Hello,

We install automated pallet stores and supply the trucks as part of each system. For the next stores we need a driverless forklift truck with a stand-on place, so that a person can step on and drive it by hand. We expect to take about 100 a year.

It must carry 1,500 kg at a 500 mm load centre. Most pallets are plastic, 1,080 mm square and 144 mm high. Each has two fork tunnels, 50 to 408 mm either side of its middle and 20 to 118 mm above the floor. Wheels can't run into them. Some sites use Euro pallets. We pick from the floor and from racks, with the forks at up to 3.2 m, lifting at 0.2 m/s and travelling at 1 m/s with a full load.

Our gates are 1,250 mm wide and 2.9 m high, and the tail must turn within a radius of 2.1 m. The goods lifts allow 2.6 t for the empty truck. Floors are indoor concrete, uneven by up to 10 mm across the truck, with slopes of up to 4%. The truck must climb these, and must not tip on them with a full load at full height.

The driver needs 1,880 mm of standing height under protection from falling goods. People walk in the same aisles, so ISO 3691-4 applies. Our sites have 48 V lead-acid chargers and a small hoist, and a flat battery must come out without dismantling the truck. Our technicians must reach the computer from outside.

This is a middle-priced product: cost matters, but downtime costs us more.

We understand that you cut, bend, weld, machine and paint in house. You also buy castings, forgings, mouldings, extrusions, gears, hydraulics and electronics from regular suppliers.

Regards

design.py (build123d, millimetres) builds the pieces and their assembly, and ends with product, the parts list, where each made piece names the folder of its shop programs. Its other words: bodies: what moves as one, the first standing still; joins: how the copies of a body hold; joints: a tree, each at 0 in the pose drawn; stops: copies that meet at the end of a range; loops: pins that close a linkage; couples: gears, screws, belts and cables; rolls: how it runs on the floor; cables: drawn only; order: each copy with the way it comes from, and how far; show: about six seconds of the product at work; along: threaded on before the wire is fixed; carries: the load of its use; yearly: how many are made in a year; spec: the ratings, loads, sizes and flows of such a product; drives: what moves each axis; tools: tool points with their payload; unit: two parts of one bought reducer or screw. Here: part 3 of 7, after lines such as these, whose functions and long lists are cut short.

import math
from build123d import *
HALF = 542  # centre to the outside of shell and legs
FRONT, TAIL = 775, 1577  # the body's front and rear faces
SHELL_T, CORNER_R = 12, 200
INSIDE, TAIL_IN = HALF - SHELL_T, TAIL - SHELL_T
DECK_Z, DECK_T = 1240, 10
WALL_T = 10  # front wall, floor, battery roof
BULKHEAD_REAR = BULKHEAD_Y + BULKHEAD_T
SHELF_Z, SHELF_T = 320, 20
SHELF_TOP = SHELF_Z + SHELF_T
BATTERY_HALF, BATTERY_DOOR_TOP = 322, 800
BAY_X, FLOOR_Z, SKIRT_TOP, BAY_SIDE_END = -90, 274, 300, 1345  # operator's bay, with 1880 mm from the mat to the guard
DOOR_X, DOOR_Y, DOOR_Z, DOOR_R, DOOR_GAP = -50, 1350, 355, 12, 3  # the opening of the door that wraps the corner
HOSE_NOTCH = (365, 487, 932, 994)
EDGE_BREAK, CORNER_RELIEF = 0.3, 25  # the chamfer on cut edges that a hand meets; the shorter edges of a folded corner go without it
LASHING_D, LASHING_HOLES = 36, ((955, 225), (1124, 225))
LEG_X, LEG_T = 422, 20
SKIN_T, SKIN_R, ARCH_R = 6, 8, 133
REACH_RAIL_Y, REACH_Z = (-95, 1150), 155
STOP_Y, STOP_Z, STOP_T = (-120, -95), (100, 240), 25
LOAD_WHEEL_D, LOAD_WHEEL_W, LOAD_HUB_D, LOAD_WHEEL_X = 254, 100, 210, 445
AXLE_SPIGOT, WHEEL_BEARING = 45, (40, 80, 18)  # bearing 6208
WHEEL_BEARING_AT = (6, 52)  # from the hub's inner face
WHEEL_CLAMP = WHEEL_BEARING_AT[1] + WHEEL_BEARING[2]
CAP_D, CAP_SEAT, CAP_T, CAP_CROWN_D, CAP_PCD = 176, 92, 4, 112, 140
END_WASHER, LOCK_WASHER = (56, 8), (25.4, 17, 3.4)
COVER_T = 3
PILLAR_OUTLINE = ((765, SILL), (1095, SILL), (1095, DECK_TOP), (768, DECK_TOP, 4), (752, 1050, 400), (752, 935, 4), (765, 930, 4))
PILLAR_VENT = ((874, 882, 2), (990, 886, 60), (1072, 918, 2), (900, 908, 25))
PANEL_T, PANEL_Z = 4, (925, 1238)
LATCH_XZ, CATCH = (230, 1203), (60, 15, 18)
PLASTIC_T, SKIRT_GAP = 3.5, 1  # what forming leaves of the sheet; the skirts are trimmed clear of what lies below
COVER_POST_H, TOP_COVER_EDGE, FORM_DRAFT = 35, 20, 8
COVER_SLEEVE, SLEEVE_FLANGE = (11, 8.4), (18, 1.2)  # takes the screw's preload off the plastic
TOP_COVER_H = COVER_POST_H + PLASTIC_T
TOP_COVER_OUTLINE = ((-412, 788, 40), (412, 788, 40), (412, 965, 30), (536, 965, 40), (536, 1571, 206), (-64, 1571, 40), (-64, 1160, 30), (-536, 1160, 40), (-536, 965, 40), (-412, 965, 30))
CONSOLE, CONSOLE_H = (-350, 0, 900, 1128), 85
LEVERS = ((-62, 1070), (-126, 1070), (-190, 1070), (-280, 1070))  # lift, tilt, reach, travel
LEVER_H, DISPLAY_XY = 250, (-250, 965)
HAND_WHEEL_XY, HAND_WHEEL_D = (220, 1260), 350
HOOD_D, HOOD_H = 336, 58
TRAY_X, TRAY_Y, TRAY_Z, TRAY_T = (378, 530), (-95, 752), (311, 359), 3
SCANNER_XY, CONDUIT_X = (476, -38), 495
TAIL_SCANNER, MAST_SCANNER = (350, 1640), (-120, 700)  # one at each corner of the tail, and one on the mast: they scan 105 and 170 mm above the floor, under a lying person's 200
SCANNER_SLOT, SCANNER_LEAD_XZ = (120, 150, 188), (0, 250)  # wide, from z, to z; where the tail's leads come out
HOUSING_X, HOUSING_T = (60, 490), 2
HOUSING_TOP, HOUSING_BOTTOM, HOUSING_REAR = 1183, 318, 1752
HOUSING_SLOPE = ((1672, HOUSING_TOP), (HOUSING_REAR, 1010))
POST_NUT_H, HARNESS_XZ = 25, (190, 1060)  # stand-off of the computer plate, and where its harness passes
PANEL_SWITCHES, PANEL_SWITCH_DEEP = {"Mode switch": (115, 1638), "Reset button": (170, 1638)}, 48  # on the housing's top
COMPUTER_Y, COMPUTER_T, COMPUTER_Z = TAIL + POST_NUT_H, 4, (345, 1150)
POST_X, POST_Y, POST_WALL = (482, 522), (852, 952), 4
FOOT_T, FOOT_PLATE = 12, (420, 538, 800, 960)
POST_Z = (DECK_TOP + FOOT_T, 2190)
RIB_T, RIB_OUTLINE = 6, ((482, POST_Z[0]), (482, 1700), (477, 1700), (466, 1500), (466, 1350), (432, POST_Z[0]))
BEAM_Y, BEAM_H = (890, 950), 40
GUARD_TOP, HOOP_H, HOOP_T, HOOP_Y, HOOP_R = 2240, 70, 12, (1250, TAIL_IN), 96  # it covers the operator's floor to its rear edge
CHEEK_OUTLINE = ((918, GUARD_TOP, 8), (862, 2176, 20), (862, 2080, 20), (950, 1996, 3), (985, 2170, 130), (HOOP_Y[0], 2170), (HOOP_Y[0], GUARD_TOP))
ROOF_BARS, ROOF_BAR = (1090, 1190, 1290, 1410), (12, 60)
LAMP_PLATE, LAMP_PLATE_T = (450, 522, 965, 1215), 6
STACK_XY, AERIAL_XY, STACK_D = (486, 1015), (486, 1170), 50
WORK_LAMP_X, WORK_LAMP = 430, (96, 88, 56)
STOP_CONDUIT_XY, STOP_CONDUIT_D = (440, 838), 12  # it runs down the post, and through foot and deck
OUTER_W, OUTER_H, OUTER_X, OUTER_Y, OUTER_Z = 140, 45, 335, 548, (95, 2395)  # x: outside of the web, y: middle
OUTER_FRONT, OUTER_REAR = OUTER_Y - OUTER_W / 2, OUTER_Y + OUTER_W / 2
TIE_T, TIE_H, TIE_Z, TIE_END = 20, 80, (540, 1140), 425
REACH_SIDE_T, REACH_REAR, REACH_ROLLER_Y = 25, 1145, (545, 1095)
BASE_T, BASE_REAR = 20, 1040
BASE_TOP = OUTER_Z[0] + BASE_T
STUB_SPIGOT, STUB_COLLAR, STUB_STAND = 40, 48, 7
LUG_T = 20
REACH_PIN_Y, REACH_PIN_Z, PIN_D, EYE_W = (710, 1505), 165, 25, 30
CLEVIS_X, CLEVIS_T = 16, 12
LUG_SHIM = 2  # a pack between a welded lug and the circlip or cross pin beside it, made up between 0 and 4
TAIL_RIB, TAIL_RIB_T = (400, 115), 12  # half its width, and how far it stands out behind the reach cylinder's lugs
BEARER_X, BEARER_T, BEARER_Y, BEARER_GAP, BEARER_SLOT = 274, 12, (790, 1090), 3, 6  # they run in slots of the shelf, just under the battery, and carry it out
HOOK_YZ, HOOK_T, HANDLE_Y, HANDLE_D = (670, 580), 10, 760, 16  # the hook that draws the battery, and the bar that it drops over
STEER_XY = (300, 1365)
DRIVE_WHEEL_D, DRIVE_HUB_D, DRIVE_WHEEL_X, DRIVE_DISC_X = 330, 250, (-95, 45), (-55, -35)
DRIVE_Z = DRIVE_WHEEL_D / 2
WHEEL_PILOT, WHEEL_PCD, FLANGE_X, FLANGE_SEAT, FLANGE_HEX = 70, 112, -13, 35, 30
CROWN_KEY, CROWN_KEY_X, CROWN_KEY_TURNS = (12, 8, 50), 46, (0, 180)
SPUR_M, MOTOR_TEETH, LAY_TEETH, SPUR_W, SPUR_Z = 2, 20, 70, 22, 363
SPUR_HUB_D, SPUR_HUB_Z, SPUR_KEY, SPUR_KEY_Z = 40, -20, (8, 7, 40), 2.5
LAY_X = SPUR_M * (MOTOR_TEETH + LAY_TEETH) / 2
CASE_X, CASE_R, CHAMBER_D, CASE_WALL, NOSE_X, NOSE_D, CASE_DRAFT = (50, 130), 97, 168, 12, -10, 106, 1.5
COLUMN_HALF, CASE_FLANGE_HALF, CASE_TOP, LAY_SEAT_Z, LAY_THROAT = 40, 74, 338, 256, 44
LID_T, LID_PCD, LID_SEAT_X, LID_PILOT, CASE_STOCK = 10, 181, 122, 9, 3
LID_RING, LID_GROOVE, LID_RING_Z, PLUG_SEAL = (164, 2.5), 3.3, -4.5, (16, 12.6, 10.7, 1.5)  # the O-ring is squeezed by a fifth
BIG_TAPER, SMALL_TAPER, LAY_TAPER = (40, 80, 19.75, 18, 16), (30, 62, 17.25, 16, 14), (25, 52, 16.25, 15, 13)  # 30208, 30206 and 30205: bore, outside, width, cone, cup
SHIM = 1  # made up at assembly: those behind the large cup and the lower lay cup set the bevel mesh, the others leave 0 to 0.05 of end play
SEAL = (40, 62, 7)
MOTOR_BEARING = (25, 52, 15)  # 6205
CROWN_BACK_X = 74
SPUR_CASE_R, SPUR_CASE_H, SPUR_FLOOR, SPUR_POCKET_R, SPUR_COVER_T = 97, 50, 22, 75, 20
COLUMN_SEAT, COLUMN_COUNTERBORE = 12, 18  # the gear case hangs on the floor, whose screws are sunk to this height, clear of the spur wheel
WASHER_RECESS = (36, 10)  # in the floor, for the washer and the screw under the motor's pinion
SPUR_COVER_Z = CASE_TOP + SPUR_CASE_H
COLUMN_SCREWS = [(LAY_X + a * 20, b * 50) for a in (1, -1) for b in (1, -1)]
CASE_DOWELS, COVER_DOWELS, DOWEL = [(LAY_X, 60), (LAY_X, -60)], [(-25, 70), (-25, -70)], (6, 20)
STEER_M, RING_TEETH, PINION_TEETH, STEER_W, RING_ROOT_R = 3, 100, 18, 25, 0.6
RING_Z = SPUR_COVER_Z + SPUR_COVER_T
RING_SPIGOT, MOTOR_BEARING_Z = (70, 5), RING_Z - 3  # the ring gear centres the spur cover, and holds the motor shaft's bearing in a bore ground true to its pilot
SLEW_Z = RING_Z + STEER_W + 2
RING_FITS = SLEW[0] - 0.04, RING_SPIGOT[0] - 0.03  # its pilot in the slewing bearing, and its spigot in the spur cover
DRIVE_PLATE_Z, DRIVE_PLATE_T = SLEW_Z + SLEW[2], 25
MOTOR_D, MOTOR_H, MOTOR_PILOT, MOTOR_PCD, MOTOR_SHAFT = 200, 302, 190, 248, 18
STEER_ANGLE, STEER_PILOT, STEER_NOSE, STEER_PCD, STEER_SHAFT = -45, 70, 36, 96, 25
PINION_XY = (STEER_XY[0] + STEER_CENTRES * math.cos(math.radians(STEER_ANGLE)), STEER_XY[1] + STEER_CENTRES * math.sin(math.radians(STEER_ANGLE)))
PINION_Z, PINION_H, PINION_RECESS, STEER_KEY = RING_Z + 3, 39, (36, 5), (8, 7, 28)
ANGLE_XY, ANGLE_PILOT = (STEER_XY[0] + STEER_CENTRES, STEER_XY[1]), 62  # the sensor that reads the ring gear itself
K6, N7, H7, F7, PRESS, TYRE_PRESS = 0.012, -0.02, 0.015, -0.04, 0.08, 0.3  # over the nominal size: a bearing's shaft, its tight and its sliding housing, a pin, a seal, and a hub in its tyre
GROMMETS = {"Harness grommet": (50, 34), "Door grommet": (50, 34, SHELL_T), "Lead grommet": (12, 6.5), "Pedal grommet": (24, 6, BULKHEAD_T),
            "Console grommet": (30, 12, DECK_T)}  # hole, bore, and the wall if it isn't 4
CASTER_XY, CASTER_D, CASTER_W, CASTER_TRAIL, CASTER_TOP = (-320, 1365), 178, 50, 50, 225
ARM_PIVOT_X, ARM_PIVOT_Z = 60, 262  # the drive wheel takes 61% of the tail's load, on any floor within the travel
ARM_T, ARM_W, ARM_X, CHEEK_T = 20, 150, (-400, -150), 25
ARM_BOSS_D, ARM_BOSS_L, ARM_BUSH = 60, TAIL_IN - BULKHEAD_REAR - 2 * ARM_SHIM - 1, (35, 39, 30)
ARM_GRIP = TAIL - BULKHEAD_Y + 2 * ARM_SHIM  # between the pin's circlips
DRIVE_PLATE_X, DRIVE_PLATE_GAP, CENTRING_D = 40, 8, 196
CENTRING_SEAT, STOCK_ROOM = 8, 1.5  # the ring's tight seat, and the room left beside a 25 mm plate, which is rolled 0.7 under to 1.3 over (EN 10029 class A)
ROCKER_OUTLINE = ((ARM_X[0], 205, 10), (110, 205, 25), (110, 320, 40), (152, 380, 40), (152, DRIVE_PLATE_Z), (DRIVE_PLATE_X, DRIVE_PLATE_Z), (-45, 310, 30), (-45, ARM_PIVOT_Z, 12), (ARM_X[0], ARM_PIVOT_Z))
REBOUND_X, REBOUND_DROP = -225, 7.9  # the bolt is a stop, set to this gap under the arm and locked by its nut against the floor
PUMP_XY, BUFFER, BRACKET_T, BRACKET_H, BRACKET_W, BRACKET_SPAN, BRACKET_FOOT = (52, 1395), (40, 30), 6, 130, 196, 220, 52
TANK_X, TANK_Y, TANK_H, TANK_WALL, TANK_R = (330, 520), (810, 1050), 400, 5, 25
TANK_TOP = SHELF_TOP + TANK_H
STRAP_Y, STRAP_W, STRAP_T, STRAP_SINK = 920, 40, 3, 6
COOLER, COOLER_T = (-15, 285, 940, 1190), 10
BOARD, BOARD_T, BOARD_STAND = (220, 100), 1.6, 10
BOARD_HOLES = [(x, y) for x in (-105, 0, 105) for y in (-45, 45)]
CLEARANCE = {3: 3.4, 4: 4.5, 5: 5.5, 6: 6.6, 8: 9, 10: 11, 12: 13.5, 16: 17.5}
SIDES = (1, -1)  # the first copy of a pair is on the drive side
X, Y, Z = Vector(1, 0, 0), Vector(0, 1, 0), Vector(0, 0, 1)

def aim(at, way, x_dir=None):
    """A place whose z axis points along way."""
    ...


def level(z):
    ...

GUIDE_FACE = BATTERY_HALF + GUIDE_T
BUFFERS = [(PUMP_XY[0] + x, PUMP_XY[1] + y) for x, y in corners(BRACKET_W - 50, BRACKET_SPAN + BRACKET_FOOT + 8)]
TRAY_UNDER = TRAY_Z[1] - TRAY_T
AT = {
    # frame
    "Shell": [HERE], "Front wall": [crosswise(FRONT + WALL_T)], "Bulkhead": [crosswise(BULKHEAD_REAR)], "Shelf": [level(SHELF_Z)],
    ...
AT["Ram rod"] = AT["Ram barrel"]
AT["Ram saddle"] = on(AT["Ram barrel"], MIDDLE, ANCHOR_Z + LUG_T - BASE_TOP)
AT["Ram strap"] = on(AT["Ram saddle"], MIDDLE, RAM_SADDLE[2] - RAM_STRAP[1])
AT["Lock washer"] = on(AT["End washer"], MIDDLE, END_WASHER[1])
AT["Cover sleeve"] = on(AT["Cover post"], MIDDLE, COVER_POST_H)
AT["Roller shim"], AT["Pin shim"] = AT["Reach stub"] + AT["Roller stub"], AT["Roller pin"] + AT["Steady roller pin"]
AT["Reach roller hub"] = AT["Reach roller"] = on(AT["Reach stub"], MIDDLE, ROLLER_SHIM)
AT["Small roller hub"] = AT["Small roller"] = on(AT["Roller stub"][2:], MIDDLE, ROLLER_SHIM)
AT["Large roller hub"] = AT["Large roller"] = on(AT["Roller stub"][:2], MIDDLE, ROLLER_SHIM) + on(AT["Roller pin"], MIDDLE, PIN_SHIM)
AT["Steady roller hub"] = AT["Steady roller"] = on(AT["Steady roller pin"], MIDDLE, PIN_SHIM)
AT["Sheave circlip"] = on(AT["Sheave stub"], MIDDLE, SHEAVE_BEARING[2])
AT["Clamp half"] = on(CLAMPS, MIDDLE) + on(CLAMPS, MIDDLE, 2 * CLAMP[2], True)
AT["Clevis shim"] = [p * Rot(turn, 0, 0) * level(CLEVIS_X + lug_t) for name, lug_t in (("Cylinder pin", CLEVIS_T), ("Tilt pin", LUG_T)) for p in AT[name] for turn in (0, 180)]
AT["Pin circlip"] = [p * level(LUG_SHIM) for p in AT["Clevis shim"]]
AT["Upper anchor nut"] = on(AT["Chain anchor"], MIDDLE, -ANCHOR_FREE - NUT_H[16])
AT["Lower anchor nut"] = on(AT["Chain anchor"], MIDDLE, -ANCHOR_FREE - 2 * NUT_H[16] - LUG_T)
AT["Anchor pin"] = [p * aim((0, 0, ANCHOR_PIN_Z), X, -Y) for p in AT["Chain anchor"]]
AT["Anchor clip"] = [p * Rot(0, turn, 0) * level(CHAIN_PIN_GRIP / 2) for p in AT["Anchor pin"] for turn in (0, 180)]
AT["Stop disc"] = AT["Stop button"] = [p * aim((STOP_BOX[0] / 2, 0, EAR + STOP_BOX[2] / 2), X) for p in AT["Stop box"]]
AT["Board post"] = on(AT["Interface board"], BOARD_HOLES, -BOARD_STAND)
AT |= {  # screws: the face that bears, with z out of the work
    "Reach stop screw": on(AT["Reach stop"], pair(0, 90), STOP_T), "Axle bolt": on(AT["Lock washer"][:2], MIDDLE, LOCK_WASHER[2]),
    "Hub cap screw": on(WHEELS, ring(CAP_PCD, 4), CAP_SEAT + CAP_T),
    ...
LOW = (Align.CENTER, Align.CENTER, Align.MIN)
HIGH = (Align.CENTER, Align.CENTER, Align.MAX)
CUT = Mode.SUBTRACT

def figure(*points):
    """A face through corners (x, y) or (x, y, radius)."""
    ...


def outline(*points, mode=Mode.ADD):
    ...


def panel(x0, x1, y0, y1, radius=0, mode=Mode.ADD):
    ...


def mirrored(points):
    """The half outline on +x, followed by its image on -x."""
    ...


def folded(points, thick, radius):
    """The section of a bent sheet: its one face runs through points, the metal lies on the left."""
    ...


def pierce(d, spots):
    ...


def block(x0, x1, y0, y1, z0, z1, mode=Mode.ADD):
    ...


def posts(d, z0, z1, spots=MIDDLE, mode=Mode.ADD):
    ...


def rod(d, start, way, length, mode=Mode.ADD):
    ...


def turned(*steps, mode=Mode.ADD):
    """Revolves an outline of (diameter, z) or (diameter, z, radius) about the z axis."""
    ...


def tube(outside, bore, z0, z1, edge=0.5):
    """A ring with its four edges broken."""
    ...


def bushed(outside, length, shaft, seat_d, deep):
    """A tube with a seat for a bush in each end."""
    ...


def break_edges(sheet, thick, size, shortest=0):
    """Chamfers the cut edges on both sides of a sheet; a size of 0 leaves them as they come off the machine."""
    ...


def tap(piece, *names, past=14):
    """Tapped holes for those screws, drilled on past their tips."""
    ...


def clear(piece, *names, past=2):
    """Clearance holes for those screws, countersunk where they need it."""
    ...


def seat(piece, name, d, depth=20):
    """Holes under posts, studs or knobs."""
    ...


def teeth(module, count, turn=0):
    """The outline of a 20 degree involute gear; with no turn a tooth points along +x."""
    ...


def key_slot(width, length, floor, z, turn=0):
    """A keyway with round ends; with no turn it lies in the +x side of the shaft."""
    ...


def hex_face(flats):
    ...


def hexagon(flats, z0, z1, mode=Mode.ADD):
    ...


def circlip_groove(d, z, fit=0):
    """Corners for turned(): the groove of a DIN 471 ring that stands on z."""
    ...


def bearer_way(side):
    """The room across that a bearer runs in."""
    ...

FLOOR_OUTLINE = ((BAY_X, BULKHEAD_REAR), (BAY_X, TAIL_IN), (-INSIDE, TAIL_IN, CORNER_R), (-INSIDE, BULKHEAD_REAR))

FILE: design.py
def make_reach_stop():
    with BuildPart() as stop:
        Box(STOP_Y[1] - STOP_Y[0], STOP_Z[1] - STOP_Z[0], STOP_T, align=LOW)
        clear("Reach stop", "Reach stop screw")
    return stop.part


def lug(root, pin, radius=30):
    """The outline of a plate that carries a cylinder pin: its welded edges run through root."""
    with BuildSketch() as flat:
        with Locations(pin):
            Circle(radius)
        outline(*root)
        pierce(PIN_D, [pin])
    return flat.sketch


def make_tail_lug(edge=EDGE_BREAK):
    y, z = REACH_PIN_Y[1], REACH_PIN_Z
    with BuildPart() as plate:
        extrude(lug([(y, z - 30), (TAIL_IN, z - 60), (TAIL_IN, z + 60), (y, z + 30)], (y, z)), amount=CLEVIS_T)
        break_edges(plate, CLEVIS_T, edge)
    return plate.part


def make_tail_rib(edge=EDGE_BREAK):
    """Welded across the tail at the level of the reach cylinder's pin, it takes the cylinder's thrust out to the shell's corners. The tail's scanners hang under it."""
    half, deep = TAIL_RIB
    with BuildPart() as rib:
        with BuildSketch():
            outline(*mirrored([(half, TAIL - 40), (half, TAIL + deep, 30)]))
            panel(-HALF, HALF, FRONT, TAIL, CORNER_R + SHELL_T, CUT)
            pierce(20, [(s * TAIL_SCANNER[0], TAIL_SCANNER[1]) for s in SIDES])  # their leads
        extrude(amount=TAIL_RIB_T)
        break_edges(rib, TAIL_RIB_T, edge)
        clear("Tail rib", "Rear scanner screw")
    return rib.part


# ================================================================ load wheels
def make_stub_axle():
    back, d = LEG_X + LEG_T - LOAD_WHEEL_X, WHEEL_BEARING[0] + K6
    with BuildPart() as axle:
        turned((0, back - LEG_T + 4), (AXLE_SPIGOT - 2, back - LEG_T + 4), (AXLE_SPIGOT, back - LEG_T + 5), (AXLE_SPIGOT, back), (52, back), (52, WHEEL_BEARING_AT[0]),
               (d, WHEEL_BEARING_AT[0]), (d, WHEEL_CLAMP - 2), (d - 2, WHEEL_CLAMP - 1), (0, WHEEL_CLAMP - 1))
        posts(16, WHEEL_CLAMP - 37, WHEEL_CLAMP, mode=CUT)
    return axle.part


def make_load_hub():
    d, bore, w = LOAD_HUB_D + TYRE_PRESS, WHEEL_BEARING[1] + N7, LOAD_WHEEL_W
    with BuildPart() as hub:
        turned((bore - 8, 0), (d - 2, 0), (d, 1), (d, w - 1), (d - 2, w), (CAP_D + 12, w), (CAP_D + 6, CAP_SEAT), (bore + 2, CAP_SEAT), (bore, CAP_SEAT - 1),
               (bore, WHEEL_BEARING_AT[0]), (bore - 8, WHEEL_BEARING_AT[0]))
        tap("Load hub", "Hub cap screw", past=5)
    return hub.part


def make_hub_cap():
    spigot, depth = WHEEL_BEARING[1] - 0.2, WHEEL_CLAMP - CAP_SEAT
    with BuildPart() as cap:
        turned((0, 3), (spigot - 8, 3), (spigot - 8, depth), (spigot - 1, depth), (spigot, depth + 0.5), (spigot, 0), (CAP_D, 0), (CAP_D, CAP_T - 1), (CAP_D - 2, CAP_T),
               (CAP_CROWN_D + 8, CAP_T), (CAP_CROWN_D - 4, CAP_T + 5), (0, CAP_T + 5))
        clear("Hub cap", "Hub cap screw")
    return cap.part


def make_wheel_spacer():
    with BuildPart() as spacer:
        tube(50, WHEEL_BEARING[0] + 0.4, 0, WHEEL_BEARING_AT[1] - WHEEL_BEARING_AT[0] - WHEEL_BEARING[2])
    return spacer.part


def make_end_washer():
    with BuildPart() as washer:
        Cylinder(END_WASHER[0] / 2, END_WASHER[1], align=LOW)
        Hole(CLEARANCE[16] / 2)
    return washer.part


# ================================================================ rocker
def make_drive_plate():
    x, y0, y1 = INSIDE - DRIVE_PLATE_GAP, BULKHEAD_REAR + DRIVE_PLATE_GAP, TAIL_IN - DRIVE_PLATE_GAP
    with BuildPart() as plate:
        with BuildSketch():
            outline((DRIVE_PLATE_X, y0, 10), (x, y0, 10), (x, y1, CORNER_R - DRIVE_PLATE_GAP), (DRIVE_PLATE_X, y1, 10))
            pierce(CENTRING_D + 2, [STEER_XY])
            pierce(STEER_PILOT + 3, [PINION_XY])  # the motor is set for backlash on its screws
            pierce(ANGLE_PILOT + 1, [ANGLE_XY])
        extrude(amount=DRIVE_PLATE_T)
        clear("Drive plate", "Outer race screw")
        tap("Drive plate", "Drive motor screw", "Steering motor screw", "Angle sensor screw", past=DRIVE_PLATE_T)
    return plate.part


def make_centring_ring():
    tight, free, top = MOTOR_PILOT - PRESS, MOTOR_PILOT + 2 * H7, DRIVE_PLATE_T - STOCK_ROOM
    with BuildPart() as sleeve:  # bored in one pass: it is pressed onto the slewing bearing's spigot below, and the motor's pilot slides in above
        turned((tight + 1, 0), (CENTRING_D - 1, 0), (CENTRING_D, 0.5), (CENTRING_D, top - 0.5), (CENTRING_D - 1, top), (free + 1, top), (free, top - 0.5), (free, CENTRING_SEAT + 2),
               (tight, CENTRING_SEAT), (tight, 0.5))
    return sleeve.part


def make_rocker_cheek():
    with BuildPart() as cheek:
        with BuildSketch():
            outline(*ROCKER_OUTLINE)
            pierce(ARM_BOSS_D + 0.25, [(ARM_PIVOT_X, ARM_PIVOT_Z)])
        extrude(amount=CHEEK_T)
    return cheek.part


def make_caster_arm():
    y = CASTER_XY[1]
    with BuildPart() as arm:
        with BuildSketch():
            panel(*ARM_X, y - ARM_W / 2, y + ARM_W / 2)
        extrude(amount=ARM_T)
        clear("Caster arm", "Caster screw")
        posts(16.5, 0, ARM_T, [(REBOUND_X, y)], CUT)
    return arm.part


def make_arm_boss():
    with BuildPart() as boss:
        bushed(ARM_BOSS_D, ARM_BOSS_L, *ARM_BUSH)
    return boss.part


def grooved_pin(d, grip):
    """A pin with a circlip groove beyond each end of its grip."""
    half = [*circlip_groove(d, grip / 2, F7), (d + F7, grip / 2 + 4.5), (d - 2, grip / 2 + 5.5), (0, grip / 2 + 5.5)]
    with BuildPart() as pin:
        turned(*[(size, -z) for size, z in reversed(half)], *half)
    return pin.part


def make_arm_pin():
    return grooved_pin(ARM_BUSH[0], ARM_GRIP)


# ================================================================ drive unit
def case_outline():
    """The casting seen along the wheel shaft, at its parting."""
    neck = DRIVE_Z + math.sqrt(CASE_R**2 - COLUMN_HALF**2)
    with BuildSketch() as flat:
        with Locations((0, DRIVE_Z)):
            Circle(CASE_R)
        outline(*mirrored([(COLUMN_HALF, neck - 20), (COLUMN_HALF, CASE_TOP - 40, 12), (CASE_FLANGE_HALF, CASE_TOP - 28, 5), (CASE_FLANGE_HALF, CASE_TOP + 2 * CASE_STOCK)]))
        fillet([v for v in flat.vertices() if abs(v.Y - neck) < 0.01], 12)
    return flat.sketch


def gear_case_room():
    """What the core leaves free."""
    lean, floor, mouth = math.tan(math.radians(CASE_DRAFT)), CASE_X[0] + CASE_WALL, CASE_X[1] + CASE_STOCK
    room = figure((0, NOSE_X), (SEAL[1] / 2 - CASE_STOCK, NOSE_X), (BIG_TAPER[1] / 2 - CASE_STOCK, floor, 3), (CHAMBER_D / 2 - 4, floor, 3), (CHAMBER_D / 2 - 4 + lean * (mouth - floor), mouth), (0, mouth))
    return aim((0, 0, DRIVE_Z), X) * Solid.revolve(Plane.XZ * room, 360, Axis.Z)


def gear_case_casting(cored=True):
    """The case as it is cast, with machining stock on its lid face, its flange and its seats."""
    with BuildPart() as case:
        extrude(Plane.YZ.offset(CASE_X[1] + CASE_STOCK) * case_outline(), amount=CASE_X[0] - CASE_X[1] - CASE_STOCK, taper=CASE_DRAFT)
        along = aim((0, 0, DRIVE_Z), X)
        nose = figure((0, NOSE_X), (NOSE_D / 2 - 1.6, NOSE_X, 3), (NOSE_D / 2, CASE_X[0], 4), (NOSE_D / 2 + 8, CASE_X[0]), (NOSE_D / 2 + 8, CASE_X[0] + 2), (0, CASE_X[0] + 2))
        add(along * Solid.revolve(Plane.XZ * nose, 360, Axis.Z))
        if cored:
            add(gear_case_room(), mode=CUT)
    return case.part


def make_gear_case():
    with BuildPart() as case:
        add(gear_case_casting())
        block(NOSE_X, CASE_X[1], -CASE_R, CASE_R, CASE_TOP, CASE_TOP + 10, CUT)  # flange face
        block(CASE_X[1], CASE_X[1] + 10, -2 * CASE_R, 2 * CASE_R, 0, CASE_TOP + 10, CUT)  # lid face
        rod(CHAMBER_D, (CASE_X[1], 0, DRIVE_Z), -X, LID_PILOT + 1, CUT)  # the lid's pilot
        with Locations(aim((CASE_X[1], 0, DRIVE_Z), X)):  # leads its O-ring in
            Cone(CHAMBER_D / 2, CHAMBER_D / 2 + 1, 1, align=HIGH, mode=CUT)
        rod(BIG_TAPER[1] + N7, (-SHIM, 0, DRIVE_Z), X, CASE_X[0] + CASE_WALL + SHIM, CUT)  # bearing seat
        rod(SEAL[1], (NOSE_X, 0, DRIVE_Z), X, -NOSE_X, CUT)  # seal seat
        posts(LAY_TAPER[1] + N7, LAY_SEAT_Z - SHIM, CASE_TOP, [(LAY_X, 0)], CUT)
        posts(LAY_THROAT, DRIVE_Z + 60, LAY_SEAT_Z, [(LAY_X, 0)], CUT)
        posts(DOWEL[0], CASE_TOP - 15, CASE_TOP, CASE_DOWELS, CUT)
        tap("Gear case", "Lid screw", "Spur case screw", past=6)
    return case.part


def make_case_lid():
    d, floor = 2 * CASE_R, LID_SEAT_X - CASE_X[1]
    mouth, seat_d, pilot = floor - SMALL_TAPER[4], SMALL_TAPER[1] + N7, CHAMBER_D - 0.06
    low, high = (LID_RING_Z + s * LID_GROOVE / 2 for s in (-1, 1))
    with BuildPart() as lid:
        turned((0, -2), (seat_d - 10, -2), (seat_d - 10, floor), (seat_d, floor), (seat_d, mouth + 0.5), (seat_d + 1, mouth), (76, mouth), (84, -LID_PILOT), (pilot - 1, -LID_PILOT),
               (pilot, 0.5 - LID_PILOT), (pilot, low), (LID_RING[0], low), (LID_RING[0], high), (pilot, high), (pilot, 0), (d, 0), (d, LID_T - 1), (d - 2, LID_T), (0, LID_T))
        clear("Case lid", "Lid screw")
        tap("Case lid", "Oil plug")
    return lid.part


def make_wheel_shaft():
    big, small, end = BIG_TAPER[0] + K6, SMALL_TAPER[0] + K6, DRIVE_DISC_X[0] + 2
    shoulder = LID_SEAT_X - SMALL_TAPER[2] - SHIM
    with BuildPart() as shaft:
        turned((0, end), (FLANGE_HEX - 1, end), (FLANGE_SEAT, end + 2), (FLANGE_SEAT, FLANGE_X), (big - 1, FLANGE_X), (big, FLANGE_X + 1.5), (big, CROWN_BACK_X), (50, CROWN_BACK_X),
               (50, shoulder - 7), (38, shoulder - 3), (38, shoulder), (small, shoulder), (small, LID_SEAT_X - 2), (small - 2, LID_SEAT_X - 1), (0, LID_SEAT_X - 1))
        with BuildSketch(Plane.XY.offset(end)):  # the hexagon that drives the flange
            Circle(FLANGE_SEAT)
            add(hex_face(FLANGE_HEX), mode=CUT)
        extrude(amount=FLANGE_X - end, mode=CUT)
        for turn in CROWN_KEY_TURNS:
            key_slot(CROWN_KEY[0], CROWN_KEY[2], BIG_TAPER[0] / 2 - 5, CROWN_KEY_X, turn)
        posts(16, end, end + 35, mode=CUT)
    return shaft.part


def make_wheel_flange():
    pilot, bore, (z0, z1) = WHEEL_PILOT - 0.06, FLANGE_HEX - 0.5, DRIVE_DISC_X
    with BuildPart() as flange:
        turned((bore + 1, z0), (pilot - 2, z0), (pilot, z0 + 1), (pilot, z1), (140, z1), (140, FLANGE_X - 1), (138, FLANGE_X), (bore + 1, FLANGE_X), (bore, FLANGE_X - 0.5), (bore, z0 + 0.5))
        hexagon(FLANGE_HEX + 0.04, z0, FLANGE_X, CUT)
        tap("Wheel flange", "Wheel bolt")
    return flange.part


def make_drive_hub():
    (x0, x1), (d0, d1), d, rim = DRIVE_WHEEL_X, DRIVE_DISC_X, DRIVE_HUB_D + TYRE_PRESS, DRIVE_HUB_D - 26
    with BuildPart() as hub:
        turned((rim, x0), (d - 2, x0), (d, x0 + 1), (d, x1 - 1), (d - 2, x1), (rim, x1), (rim, d1 + 4), (rim - 8, d1), (WHEEL_PILOT + 2, d1), (WHEEL_PILOT, d1 - 1),
               (WHEEL_PILOT, d0), (rim - 8, d0), (rim, d0 - 4))
        clear("Drive hub", "Wheel bolt")
    return hub.part


def make_lay_sleeve():
    with BuildPart() as sleeve:
        tube(33, LAY_TAPER[0] + 1, 0, SPUR_Z + SPUR_HUB_Z - SHIM - LAY_SEAT_Z - LAY_TAPER[2])
    return sleeve.part


def make_spur_wheel():
    bore, top = LAY_TAPER[0] + 0.02, SPUR_COVER_Z - SPUR_Z
    with BuildPart() as wheel:
        extrude(teeth(SPUR_M, LAY_TEETH, 180 / LAY_TEETH), amount=SPUR_W)
        posts(SPUR_HUB_D, SPUR_HUB_Z, top)
        Hole(bore / 2)
        block(0, LAY_TAPER[0] / 2 + 3.3, -SPUR_KEY[0] / 2, SPUR_KEY[0] / 2, SPUR_HUB_Z, top, CUT)
    return wheel.part


def make_motor_pinion():
    with BuildPart() as pinion:
        extrude(teeth(SPUR_M, MOTOR_TEETH), amount=SPUR_W)
        Hole(MOTOR_SHAFT / 2 + 0.01)
        block(0, MOTOR_SHAFT / 2 + 2.8, -3, 3, 0, SPUR_W, CUT)
    return pinion.part


def make_pinion_washer():
    with BuildPart() as washer:
        Cylinder(14, 3, align=LOW)
        Hole(CLEARANCE[6] / 2)
    return washer.part


def spur_outline():
    return figure(*[(x, y, SPUR_CASE_R) for x, y in ((-SPUR_CASE_R, -SPUR_CASE_R), (LAY_X + SPUR_CASE_R, -SPUR_CASE_R), (LAY_X + SPUR_CASE_R, SPUR_CASE_R), (-SPUR_CASE_R, SPUR_CASE_R))])


def spur_pocket():
    with BuildSketch() as pocket:
        with Locations((LAY_X, 0)):
            Circle(SPUR_POCKET_R)
        Circle(36)
    return pocket.sketch


def make_spur_case():
    """Its joints with the gear case and the cover are made with liquid gasket; the spur gears run in grease, the bevel gears in oil."""
    with BuildPart() as case:
        extrude(spur_outline(), amount=SPUR_CASE_H)
        extrude(level(SPUR_FLOOR) * spur_pocket(), amount=SPUR_CASE_H, mode=CUT)
        posts(LAY_THROAT, 0, SPUR_FLOOR, [(LAY_X, 0)], CUT)
        posts(COLUMN_COUNTERBORE, COLUMN_SEAT, SPUR_FLOOR, COLUMN_SCREWS, CUT)
        posts(WASHER_RECESS[0], SPUR_FLOOR - WASHER_RECESS[1], SPUR_FLOOR, mode=CUT)
        posts(DOWEL[0] + 0.02, 0, SPUR_FLOOR, CASE_DOWELS, CUT)
        posts(DOWEL[0], SPUR_CASE_H - 15, SPUR_CASE_H, COVER_DOWELS, CUT)
        clear("Spur case", "Spur case screw", "Ring gear screw", "Spur cover screw")
    return case.part


def make_spur_cover():
    with BuildPart() as cover:
        extrude(spur_outline(), amount=SPUR_COVER_T)
        posts(LAY_TAPER[1] + N7, 0, LAY_TAPER[2] + SHIM, [(LAY_X, 0)], CUT)
        posts(LAY_THROAT, 0, SPUR_COVER_T, [(LAY_X, 0)], CUT)
        posts(RING_SPIGOT[0], 0, SPUR_COVER_T, mode=CUT)
        posts(DOWEL[0] + 0.02, 0, SPUR_COVER_T, COVER_DOWELS, CUT)
        clear("Spur cover", "Ring gear screw")
        tap("Spur cover", "Spur cover screw")
    return cover.part

def make_ring_gear():
    land, (pilot, spigot), long, bore = SLEW_Z - RING_Z, RING_FITS, RING_SPIGOT[1], MOTOR_BEARING[1] + H7
    with BuildPart() as gear:  # its teeth are induction-hardened to 54 HRC
        with BuildSketch() as flanks:
            add(teeth(STEER_M, RING_TEETH))
            fillet([v for v in flanks.vertices() if Vector(v).length < STEER_M * (RING_TEETH / 2 - 1)], RING_ROOT_R)
        extrude(amount=STEER_W)
        turned((0, STEER_W), (160, STEER_W), (160, land), (pilot, land), (pilot, land + 4), (pilot - 2, land + 5), (0, land + 5))
        turned((0, -long), (spigot - 2, -long), (spigot, 1 - long), (spigot, 0), (0, 0))
        turned((0, -long), (bore, -long), (bore, land + 4), (bore + 2, land + 5), (0, land + 5), mode=CUT)  # the motor shaft's bearing floats here, and lifts out with the motor
        clear("Ring gear", "Inner race screw")
        tap("Ring gear", "Ring gear screw")
    return gear.part


def make_steering_pinion():
    with BuildPart() as pinion:
        extrude(teeth(STEER_M, PINION_TEETH), amount=STEER_W)
        posts(44, STEER_W, PINION_H)
        Hole(STEER_SHAFT / 2 + 0.01)
        posts(PINION_RECESS[0], 0, PINION_RECESS[1], mode=CUT)  # for the circlip that it rests on
        block(0, STEER_SHAFT / 2 + 3.3, -STEER_KEY[0] / 2, STEER_KEY[0] / 2, 0, PINION_H, CUT)
    return pinion.part


# ================================================================ hydraulic supply
def make_pump_bracket():
    half, toe = BRACKET_SPAN / 2, BRACKET_SPAN / 2 + BRACKET_FOOT
    with BuildPart() as bracket:
        with BuildSketch(Plane.YZ):
            folded([(-toe, 0), (-half + BRACKET_T, 0), (-half + BRACKET_T, BRACKET_H - BRACKET_T), (half - BRACKET_T, BRACKET_H - BRACKET_T), (half - BRACKET_T, 0), (toe, 0)], BRACKET_T, SKIN_R)
        extrude(amount=BRACKET_W / 2, both=True)
        with BuildSketch(Plane.XY.offset(BRACKET_H)):
            SlotOverall(140, 112)  # the pump hangs through
        extrude(amount=-BRACKET_T, mode=CUT)
        with BuildSketch(Plane.XZ):
            panel(-60, 60, 36, 94, 20)  # the suction hose passes
        extrude(amount=half, both=True, mode=CUT)
        posts(CLEARANCE[8], 0, BRACKET_T, [(x - PUMP_XY[0], y - PUMP_XY[1]) for x, y in BUFFERS], CUT)
        tap("Pump bracket", "Pump motor screw", past=2)
    return bracket.part


def tank_body(inset=0):
    with BuildPart() as body:
        with Locations((0, 0, TANK_H / 2)):
            Box(TANK_X[1] - TANK_X[0] - 2 * inset, TANK_Y[1] - TANK_Y[0] - 2 * inset, TANK_H - 2 * inset)
        fillet(body.edges(), TANK_R - inset)
        y, half, floor = STRAP_Y - sum(TANK_Y) / 2, STRAP_W / 2 + 0.4 * inset, TANK_H - STRAP_SINK - inset
        with BuildSketch(Plane.YZ):  # the strap lies in this groove
            outline((y - half, floor), (y + half, floor), (y + half + 20, floor + 20), (y - half - 20, floor + 20))
        extrude(amount=TANK_X[1], both=True, mode=CUT)
    return body.part


def make_tank():
    with BuildPart() as tank:
        add(tank_body())
        add(tank_body(TANK_WALL), mode=CUT)
        for fitting, thread in (("Filler cap", 30), ("Return filter", 36), ("Suction strainer", 24)):
            seat("Tank", fitting, thread, TANK_WALL + 1)
    return tank.part


def make_tank_strap():
    with BuildPart() as strap:
        with BuildSketch():
            folded([(GUIDE_FACE, TANK_TOP + 66), (GUIDE_FACE, TANK_TOP - STRAP_SINK), (TANK_X[1], TANK_TOP - STRAP_SINK), (TANK_X[1], TANK_TOP - 70)], STRAP_T, STRAP_T)
        extrude(amount=STRAP_W)
        clear("Tank strap", "Strap screw")
    return strap.part


def make_cylinder_pin():
    return grooved_pin(PIN_D, 2 * (CLEVIS_X + CLEVIS_T + LUG_SHIM))


def make_tilt_pin():
    return grooved_pin(PIN_D, 2 * (CLEVIS_X + LUG_T + LUG_SHIM))


# ================================================================ electrical mountings
def make_battery_bar():
    with BuildPart() as bar:
        with BuildSketch():
            panel(2 - BATTERY_HALF, BATTERY_HALF - 2, SHELF_Z - 8, SHELF_TOP + 40, 5)
            for s in SIDES:
                panel(*bearer_way(s), SHELF_Z - 20, SHELF_TOP + 3, 5, CUT)
        extrude(amount=WALL_T)
        clear("Battery bar", "Battery bar screw")
    return bar.part


def make_cooling_plate():
    with BuildPart() as plate:
        with BuildSketch():
            panel(*COOLER, 5)
        extrude(amount=COOLER_T)
        clear("Cooling plate", "Cooler screw")
        tap("Cooling plate", "Inverter screw")
    return plate.part


def make_interface_board():
    with BuildPart() as board:
        with BuildSketch():
            Rectangle(*BOARD)
            pierce(3.2, BOARD_HOLES)
        extrude(amount=BOARD_T)
    return board.part


# ================================================================ covers
def make_pillar_cover(edge=EDGE_BREAK):
    with BuildPart() as cover:
        with BuildSketch():
            outline(*PILLAR_OUTLINE)
            outline(*PILLAR_VENT, mode=CUT)
            pierce(LASHING_D, LASHING_HOLES[:1])
        extrude(amount=COVER_T)
        break_edges(cover, COVER_T, edge)
        clear("Pillar cover", "Pillar cover screw")
    return cover.part


def make_front_panel(edge=EDGE_BREAK):
    x0, x1, _, top = HOSE_NOTCH
    low, high = PANEL_Z
    with BuildPart() as cover:
        with BuildSketch():
            outline((4 - HALF, low, 4), (x0, low, 3), (x0, top, 18), (x1, top, 18), (x1, low, 3), (HALF - 4, low, 4), (HALF - 4, high, 4), (4 - HALF, high, 4))
        extrude(amount=PANEL_T)
        break_edges(cover, PANEL_T, edge)
        clear("Front panel", "Panel screw")
        seat("Front panel", "Panel knob", CLEARANCE[8])
    return cover.part


def make_rear_door(edge=EDGE_BREAK):
    with BuildPart() as door:
        with BuildSketch(Plane.XY.offset(DOOR_Z + DOOR_GAP)):
            folded([(HALF, DOOR_Y + DOOR_GAP), (HALF, TAIL), (DOOR_X + DOOR_GAP, TAIL)], SHELL_T, CORNER_R)
        extrude(amount=DECK_Z - DOOR_Z - 2 * DOOR_GAP)
        fillet(door.edges().filter_by(Axis.X).group_by(Axis.Y)[0].sort_by(Axis.Z)[0], DOOR_R - DOOR_GAP)
        with BuildSketch(Plane.XZ.offset(-TAIL)):
            for z in (*range(560, 720, 30), *range(890, 1050, 30)):  # vents
                panel(-15, 45, z, z + 14, 6)
            with Locations(HARNESS_XZ):
                Circle(GROMMETS["Door grommet"][0] / 2)
            with Locations(LATCH_XZ):
                Circle(8.5)
        extrude(amount=SHELL_T, mode=CUT)
        break_edges(door, SHELL_T, edge)
        clear("Rear door", "Post screw")
        tap("Rear door", "Door screw", "Latch screw", past=6)
    return door.part


def drafted(points, z0, height, inset, edge):
    """A pad for a forming tool: the outline drawn in by inset, with draft, its top edge rounded."""
    with BuildPart() as pad:
        with BuildSketch(Plane.XY.offset(z0)):
            outline(*points)
            if inset:
                offset(amount=-inset / math.cos(math.radians(FORM_DRAFT)))
        extrude(amount=height - inset, taper=FORM_DRAFT)
        fillet(pad.edges().group_by(Axis.Z)[-1], edge - inset)
    return pad.part


def top_cover_body(inset=0):
    x0, x1, y0, y1 = CONSOLE
    with BuildPart() as body:
        add(drafted(TOP_COVER_OUTLINE, 0, TOP_COVER_H, inset, TOP_COVER_EDGE))
        add(drafted([(x0, y0, 45), (x1, y0, 45), (x1, y1, 45), (x0, y1, 45)], 0, CONSOLE_H, inset, TOP_COVER_EDGE))
        fillet([e for e in body.edges().filter_by_position(Axis.Z, TOP_COVER_H - inset - 0.01, TOP_COVER_H - inset + 0.01)
                if x0 < e.center().X < x1 and y0 < e.center().Y < y1], 5 + inset)
    return body.part


def make_top_cover():
    with BuildPart() as cover:
        add(top_cover_body())
        add(top_cover_body(PLASTIC_T), mode=CUT)
        split(bisect_by=Plane.XY.offset(SKIRT_GAP))
        posts(40, TOP_COVER_H, CONSOLE_H, LEVERS, CUT)
        posts(50, 0, TOP_COVER_H, [HAND_WHEEL_XY], CUT)
        posts(16, TOP_COVER_H, CONSOLE_H, [DISPLAY_XY], CUT)
        seat("Top cover", "Top cover screw", COVER_SLEEVE[0] + 0.5, 2 * PLASTIC_T)
        clear("Top cover", "Display screw")
    return cover.part


def hood_body(inset=0):
    with BuildPart() as body:
        turned((0, 0), (HOOD_D - 2 * inset, 0), (HOOD_D - 2 * inset - 8, HOOD_H - inset, 10 - inset), (0, HOOD_H - inset))
    return body.part


def make_wheel_hood():
    with BuildPart() as hood:
        add(hood_body())
        add(hood_body(PLASTIC_T), mode=CUT)
        split(bisect_by=Plane.XY.offset(SKIRT_GAP))
        Hole(9)
        clear("Wheel hood", "Hood screw")
    return hood.part


def make_floor_mat():
    with BuildPart() as mat:
        with BuildSketch():
            outline(*FLOOR_OUTLINE)
            offset(amount=-3)
            pedal = AT["Pedal"][0].position
            panel(pedal.X - 55, pedal.X + 55, pedal.Y - 78, pedal.Y + 78, 8, CUT)
            pierce(18, [(REBOUND_X, CASTER_XY[1])])  # the rebound bolt's tip
        extrude(amount=6)
    return mat.part


def make_hip_pad():
    with BuildPart() as pad:
        with BuildSketch():
            panel(BULKHEAD_REAR + 15, BAY_SIDE_END - 10, 850, DECK_Z - 15, 30)
        extrude(amount=20)
    return pad.part


def tray(side, edge):
    (x0, x1), (y0, y1), (z0, z1), bend = TRAY_X, TRAY_Y, TRAY_Z, 2 * TRAY_T
    with BuildPart() as cover:
        with BuildSketch(Plane.XZ.offset(-y1)):
            folded([(x1, z0), (x1, z1), (x0, z1), (x0, z0)], TRAY_T, TRAY_T)
        extrude(amount=y1 - y0 - bend)
        with BuildSketch(Plane.YZ.offset(x0 + bend)):
            folded([(y0 + bend + 1, z1), (y0, z1), (y0, z0)], TRAY_T, TRAY_T)
        extrude(amount=x1 - x0 - 2 * bend)
        for x in (x0, x1 - TRAY_T):  # ears that close the corners
            block(x, x + TRAY_T, y0, y0 + bend, z0, z1 - bend - 1)
        block(x0 + TRAY_T + 0.8, x1 - TRAY_T - 0.8, y0, y0 + TRAY_T, z0, z1 - bend - 1)
        block(CONDUIT_X - 17, CONDUIT_X + 17, y1 - 40, y1, TRAY_UNDER, z1, CUT)
        break_edges(cover, TRAY_T, edge, CORNER_RELIEF)
        clear("Left tray", "Tray screw", "Scanner screw")
        if side < 0:
            mirror(about=Plane.YZ, mode=Mode.REPLACE)
    return cover.part


def make_left_tray(edge=EDGE_BREAK):
    return tray(1, edge)


def make_right_tray(edge=EDGE_BREAK):
    return tray(-1, edge)


# ================================================================ computer housing
def make_computer_plate():
    x0, x1 = HOUSING_X[0] + HOUSING_T, HOUSING_X[1] - HOUSING_T
    with BuildPart() as plate:
        with BuildSketch(Plane.XY.offset(COMPUTER_Z[0])):
            folded([(x0, COMPUTER_Y + 42), (x0, COMPUTER_Y), (x1, COMPUTER_Y), (x1, COMPUTER_Y + 42)], COMPUTER_T, COMPUTER_T)
        extrude(amount=COMPUTER_Z[1] - COMPUTER_Z[0])
        rod(GROMMETS["Harness grommet"][0], (HARNESS_XZ[0], COMPUTER_Y, HARNESS_XZ[1]), Y, COMPUTER_T, CUT)
        clear("Computer plate", "Computer plate screw")
        tap("Computer plate", "Housing screw", "Computer screw", "Safety controller screw", "Router screw", past=1)
        seat("Computer plate", "Board post", 3)
    return plate.part


WRAP_FRONT = TAIL + 5
WRAP_NOSE = 1512  # where the housing's outer side meets the round of the body


def housing_profile(front):
    return [(front, HOUSING_BOTTOM), (HOUSING_REAR, HOUSING_BOTTOM), HOUSING_SLOPE[1], HOUSING_SLOPE[0], (front, HOUSING_TOP)]


def make_housing_wrap(edge=EDGE_BREAK):
    x0, x1 = HOUSING_X[0] + HOUSING_T, HOUSING_X[1] - HOUSING_T
    with BuildPart() as wrap:
        with BuildSketch(Plane.YZ.offset(x0)):
            folded(housing_profile(WRAP_NOSE), HOUSING_T, HOUSING_T)
        extrude(amount=x1 - x0)
        with BuildSketch():  # it follows the tail and the body's corner
            panel(0, HALF - CORNER_R - SHELL_T, FRONT, WRAP_FRONT)
            with Locations((HALF - CORNER_R - SHELL_T, TAIL_IN - CORNER_R)):
                Circle(CORNER_R + SHELL_T + 3)
        extrude(amount=DECK_Z, mode=CUT)
        with BuildSketch(Plane.XZ.offset(-HOUSING_REAR)):  # vents
            for z in (*range(380, 500, 20), *range(820, 980, 20)):
                panel(120, 300, z, z + 6, 3)
        extrude(amount=HOUSING_T, mode=CUT)
        break_edges(wrap, HOUSING_T, edge)
        for button in ("Rear stop button", *PANEL_SWITCHES):
            seat("Housing wrap", button, 22.3)
    return wrap.part


def housing_side(name, front, edge):
    with BuildPart() as side:
        with BuildSketch():
            points = housing_profile(front)
            outline(points[0], *[(*p, 2 * HOUSING_T) for p in points[1:-1]], points[-1])
        extrude(amount=HOUSING_T)
        break_edges(side, HOUSING_T, edge)
        clear(name, "Housing screw")
    return side.part


def make_left_housing_side(edge=EDGE_BREAK):
    return housing_side("Left housing side", WRAP_NOSE, edge)


def make_right_housing_side(edge=EDGE_BREAK):
    return housing_side("Right housing side", WRAP_FRONT, edge)


# ================================================================ overhead guard
def make_guard_foot(edge=EDGE_BREAK):
    with BuildPart() as foot:
        with BuildSketch():
            panel(*FOOT_PLATE, 8)
            pierce(26, [(sum(POST_X) / 2, sum(POST_Y) / 2)])
            pierce(STOP_CONDUIT_D + 1, [STOP_CONDUIT_XY])
        extrude(amount=FOOT_T)
        break_edges(foot, FOOT_T, edge)
        clear("Guard foot", "Guard bolt")
    return foot.part


def box_section(width, height):
    with BuildSketch() as section:
        RectangleRounded(width, height, 1.5 * POST_WALL)
        RectangleRounded(width - 2 * POST_WALL, height - 2 * POST_WALL, 0.5 * POST_WALL, mode=CUT)
    return section.sketch


def guard_post(name):
    width, depth = POST_X[1] - POST_X[0], POST_Y[1] - POST_Y[0]
    with BuildPart() as post:
        extrude(box_section(width, depth), amount=POST_Z[1] - POST_Z[0])
        tap(name, "Stop box screw", "Lamp bar screw", past=1)
        seat(name, "Lamp bar", 9, POST_WALL)
    return post.part


def make_left_post():
    return guard_post("Left post")


def make_right_post():
    return guard_post("Right post")


def make_post_rib(edge=EDGE_BREAK):
    with BuildPart() as rib:
        with BuildSketch():
            outline(*RIB_OUTLINE)
        extrude(amount=RIB_T)
        break_edges(rib, RIB_T, edge)
    return rib.part


def make_guard_beam():
    with BuildPart() as beam:
        extrude(Plane.YZ * box_section(BEAM_Y[1] - BEAM_Y[0], BEAM_H), amount=POST_X[1], both=True)
        posts(22, -BEAM_H / 2, 0, [(s * sum(POST_X) / 2 - s * 2, 0) for s in SIDES], CUT)  # wiring from the posts
        posts(10.5, -BEAM_H / 2, 0, [(s * WORK_LAMP_X, -14) for s in SIDES], CUT)
        rod(GROMMETS["Lead grommet"][0], (STACK_XY[0], 0, 0), Y, BEAM_Y[1] - BEAM_Y[0], CUT)
        tap("Guard beam", "Work lamp screw", past=1)
    return beam.part


def make_guard_cheek(edge=EDGE_BREAK):
    with BuildPart() as cheek:
        with BuildSketch():
            outline(*CHEEK_OUTLINE)
        extrude(amount=HOOP_T)
        break_edges(cheek, HOOP_T, edge)
    return cheek.part


def make_guard_hoop(edge=EDGE_BREAK):
    x = POST_X[1] + HOOP_T
    with BuildPart() as hoop:
        with BuildSketch():
            folded([(x, HOOP_Y[0]), (x, HOOP_Y[1]), (-x, HOOP_Y[1]), (-x, HOOP_Y[0])], HOOP_T, HOOP_R)
        extrude(amount=HOOP_H)
        break_edges(hoop, HOOP_T, edge)
    return hoop.part


def make_roof_bar():
    with BuildPart() as bar:
        Box(2 * POST_X[1], *ROOF_BAR)
    return bar.part


def make_lamp_plate(edge=EDGE_BREAK):
    with BuildPart() as plate:
        with BuildSketch():
            panel(*LAMP_PLATE)
            pierce(14, [STACK_XY])
        extrude(amount=LAMP_PLATE_T)
        break_edges(plate, LAMP_PLATE_T, edge)
        tap("Lamp plate", "Stack lamp screw")
        seat("Lamp plate", "Aerial", 6)
    return plate.part


# ================================================================ reach carriage and outer mast
def make_reach_side(edge=EDGE_BREAK):
    with BuildPart() as plate:
        with BuildSketch():
            outline((OUTER_FRONT, OUTER_Z[0]), (REACH_REAR, OUTER_Z[0]), (REACH_REAR, 240, 30), (760, 240, 60), (OUTER_REAR + 10, 520, 15), (OUTER_FRONT, 520))
            pierce(STUB_SPIGOT + 0.25, [(y, REACH_Z) for y in REACH_ROLLER_Y])
        extrude(amount=REACH_SIDE_T)
        break_edges(plate, REACH_SIDE_T, edge)
    return plate.part


def make_reach_base(edge=EDGE_BREAK):
    with BuildPart() as plate:
        with BuildSketch():
            panel(-OUTER_X, OUTER_X, OUTER_REAR, BASE_REAR)
            panel(-240, 240, 790, 960, 40, CUT)
        extrude(amount=BASE_T)
        break_edges(plate, BASE_T, edge)
        clear("Reach base", "Ram foot screw", "Mast scanner screw")
        tap("Reach base", "Lift sensor screw")
    return plate.part


def make_foot_tie(edge=EDGE_BREAK):
    with BuildPart() as tie:
        with BuildSketch():
            panel(-OUTER_X, OUTER_X, BASE_TOP, 260)
            panel(MAST_SCANNER[0] - SCANNER_SLOT[0] / 2, MAST_SCANNER[0] + SCANNER_SLOT[0] / 2, *SCANNER_SLOT[1:], 10, CUT)  # the scanner looks forward between the legs
        extrude(amount=TIE_T)
        break_edges(tie, TIE_T, edge)
    return tie.part


def make_rod_lug():
    y, z, wall = REACH_PIN_Y[0], REACH_PIN_Z, OUTER_REAR + TIE_T
    with BuildPart() as plate:
        extrude(lug([(wall, BASE_TOP), (y + 30, BASE_TOP), (y + 30, z), (y, z + 30), (wall, z + 70)], (y, z)), amount=CLEVIS_T)
    return plate.part


def make_battery_bearer():
    (y0, y1), top = BEARER_Y, SHELF_TOP - BEARER_GAP
    with BuildPart() as bearer:
        with BuildSketch():
            outline((y0, BASE_TOP), (BASE_REAR, BASE_TOP), (y1, top - 60, 20), (y1, top, 8), (y0, top, 8))
        extrude(amount=BEARER_T)
    return bearer.part


def make_hook_lug():
    (y, z), wall = HOOK_YZ, OUTER_REAR + TIE_T
    with BuildPart() as plate:
        with BuildSketch():
            outline((wall, z - 30), (y + 20, z - 20, 15), (y + 20, z + 20, 15), (wall, z + 30))
        extrude(amount=CLEVIS_T)
        tap("Hook lug", "Hook screw")
    return plate.part


def make_battery_hook():
    """Its screw clamps it upright. With the mast home and the battery bar off, it is slackened and dropped over the battery's handle; reaching out then draws the battery onto the bearers, clear for a hoist."""
    long, slot = HANDLE_Y - HOOK_YZ[0], HANDLE_D + 4
    with BuildPart() as hook:
        with BuildSketch():
            outline((-18, -18, 16), (long + 24, -18, 4), (long + 24, 24, 14), (-18, 24, 16))
            panel(long - slot / 2, long + slot / 2, -30, HANDLE_D / 2, HANDLE_D / 2, CUT)
        extrude(amount=HOOK_T)
        clear("Battery hook", "Hook screw")
    return hook.part
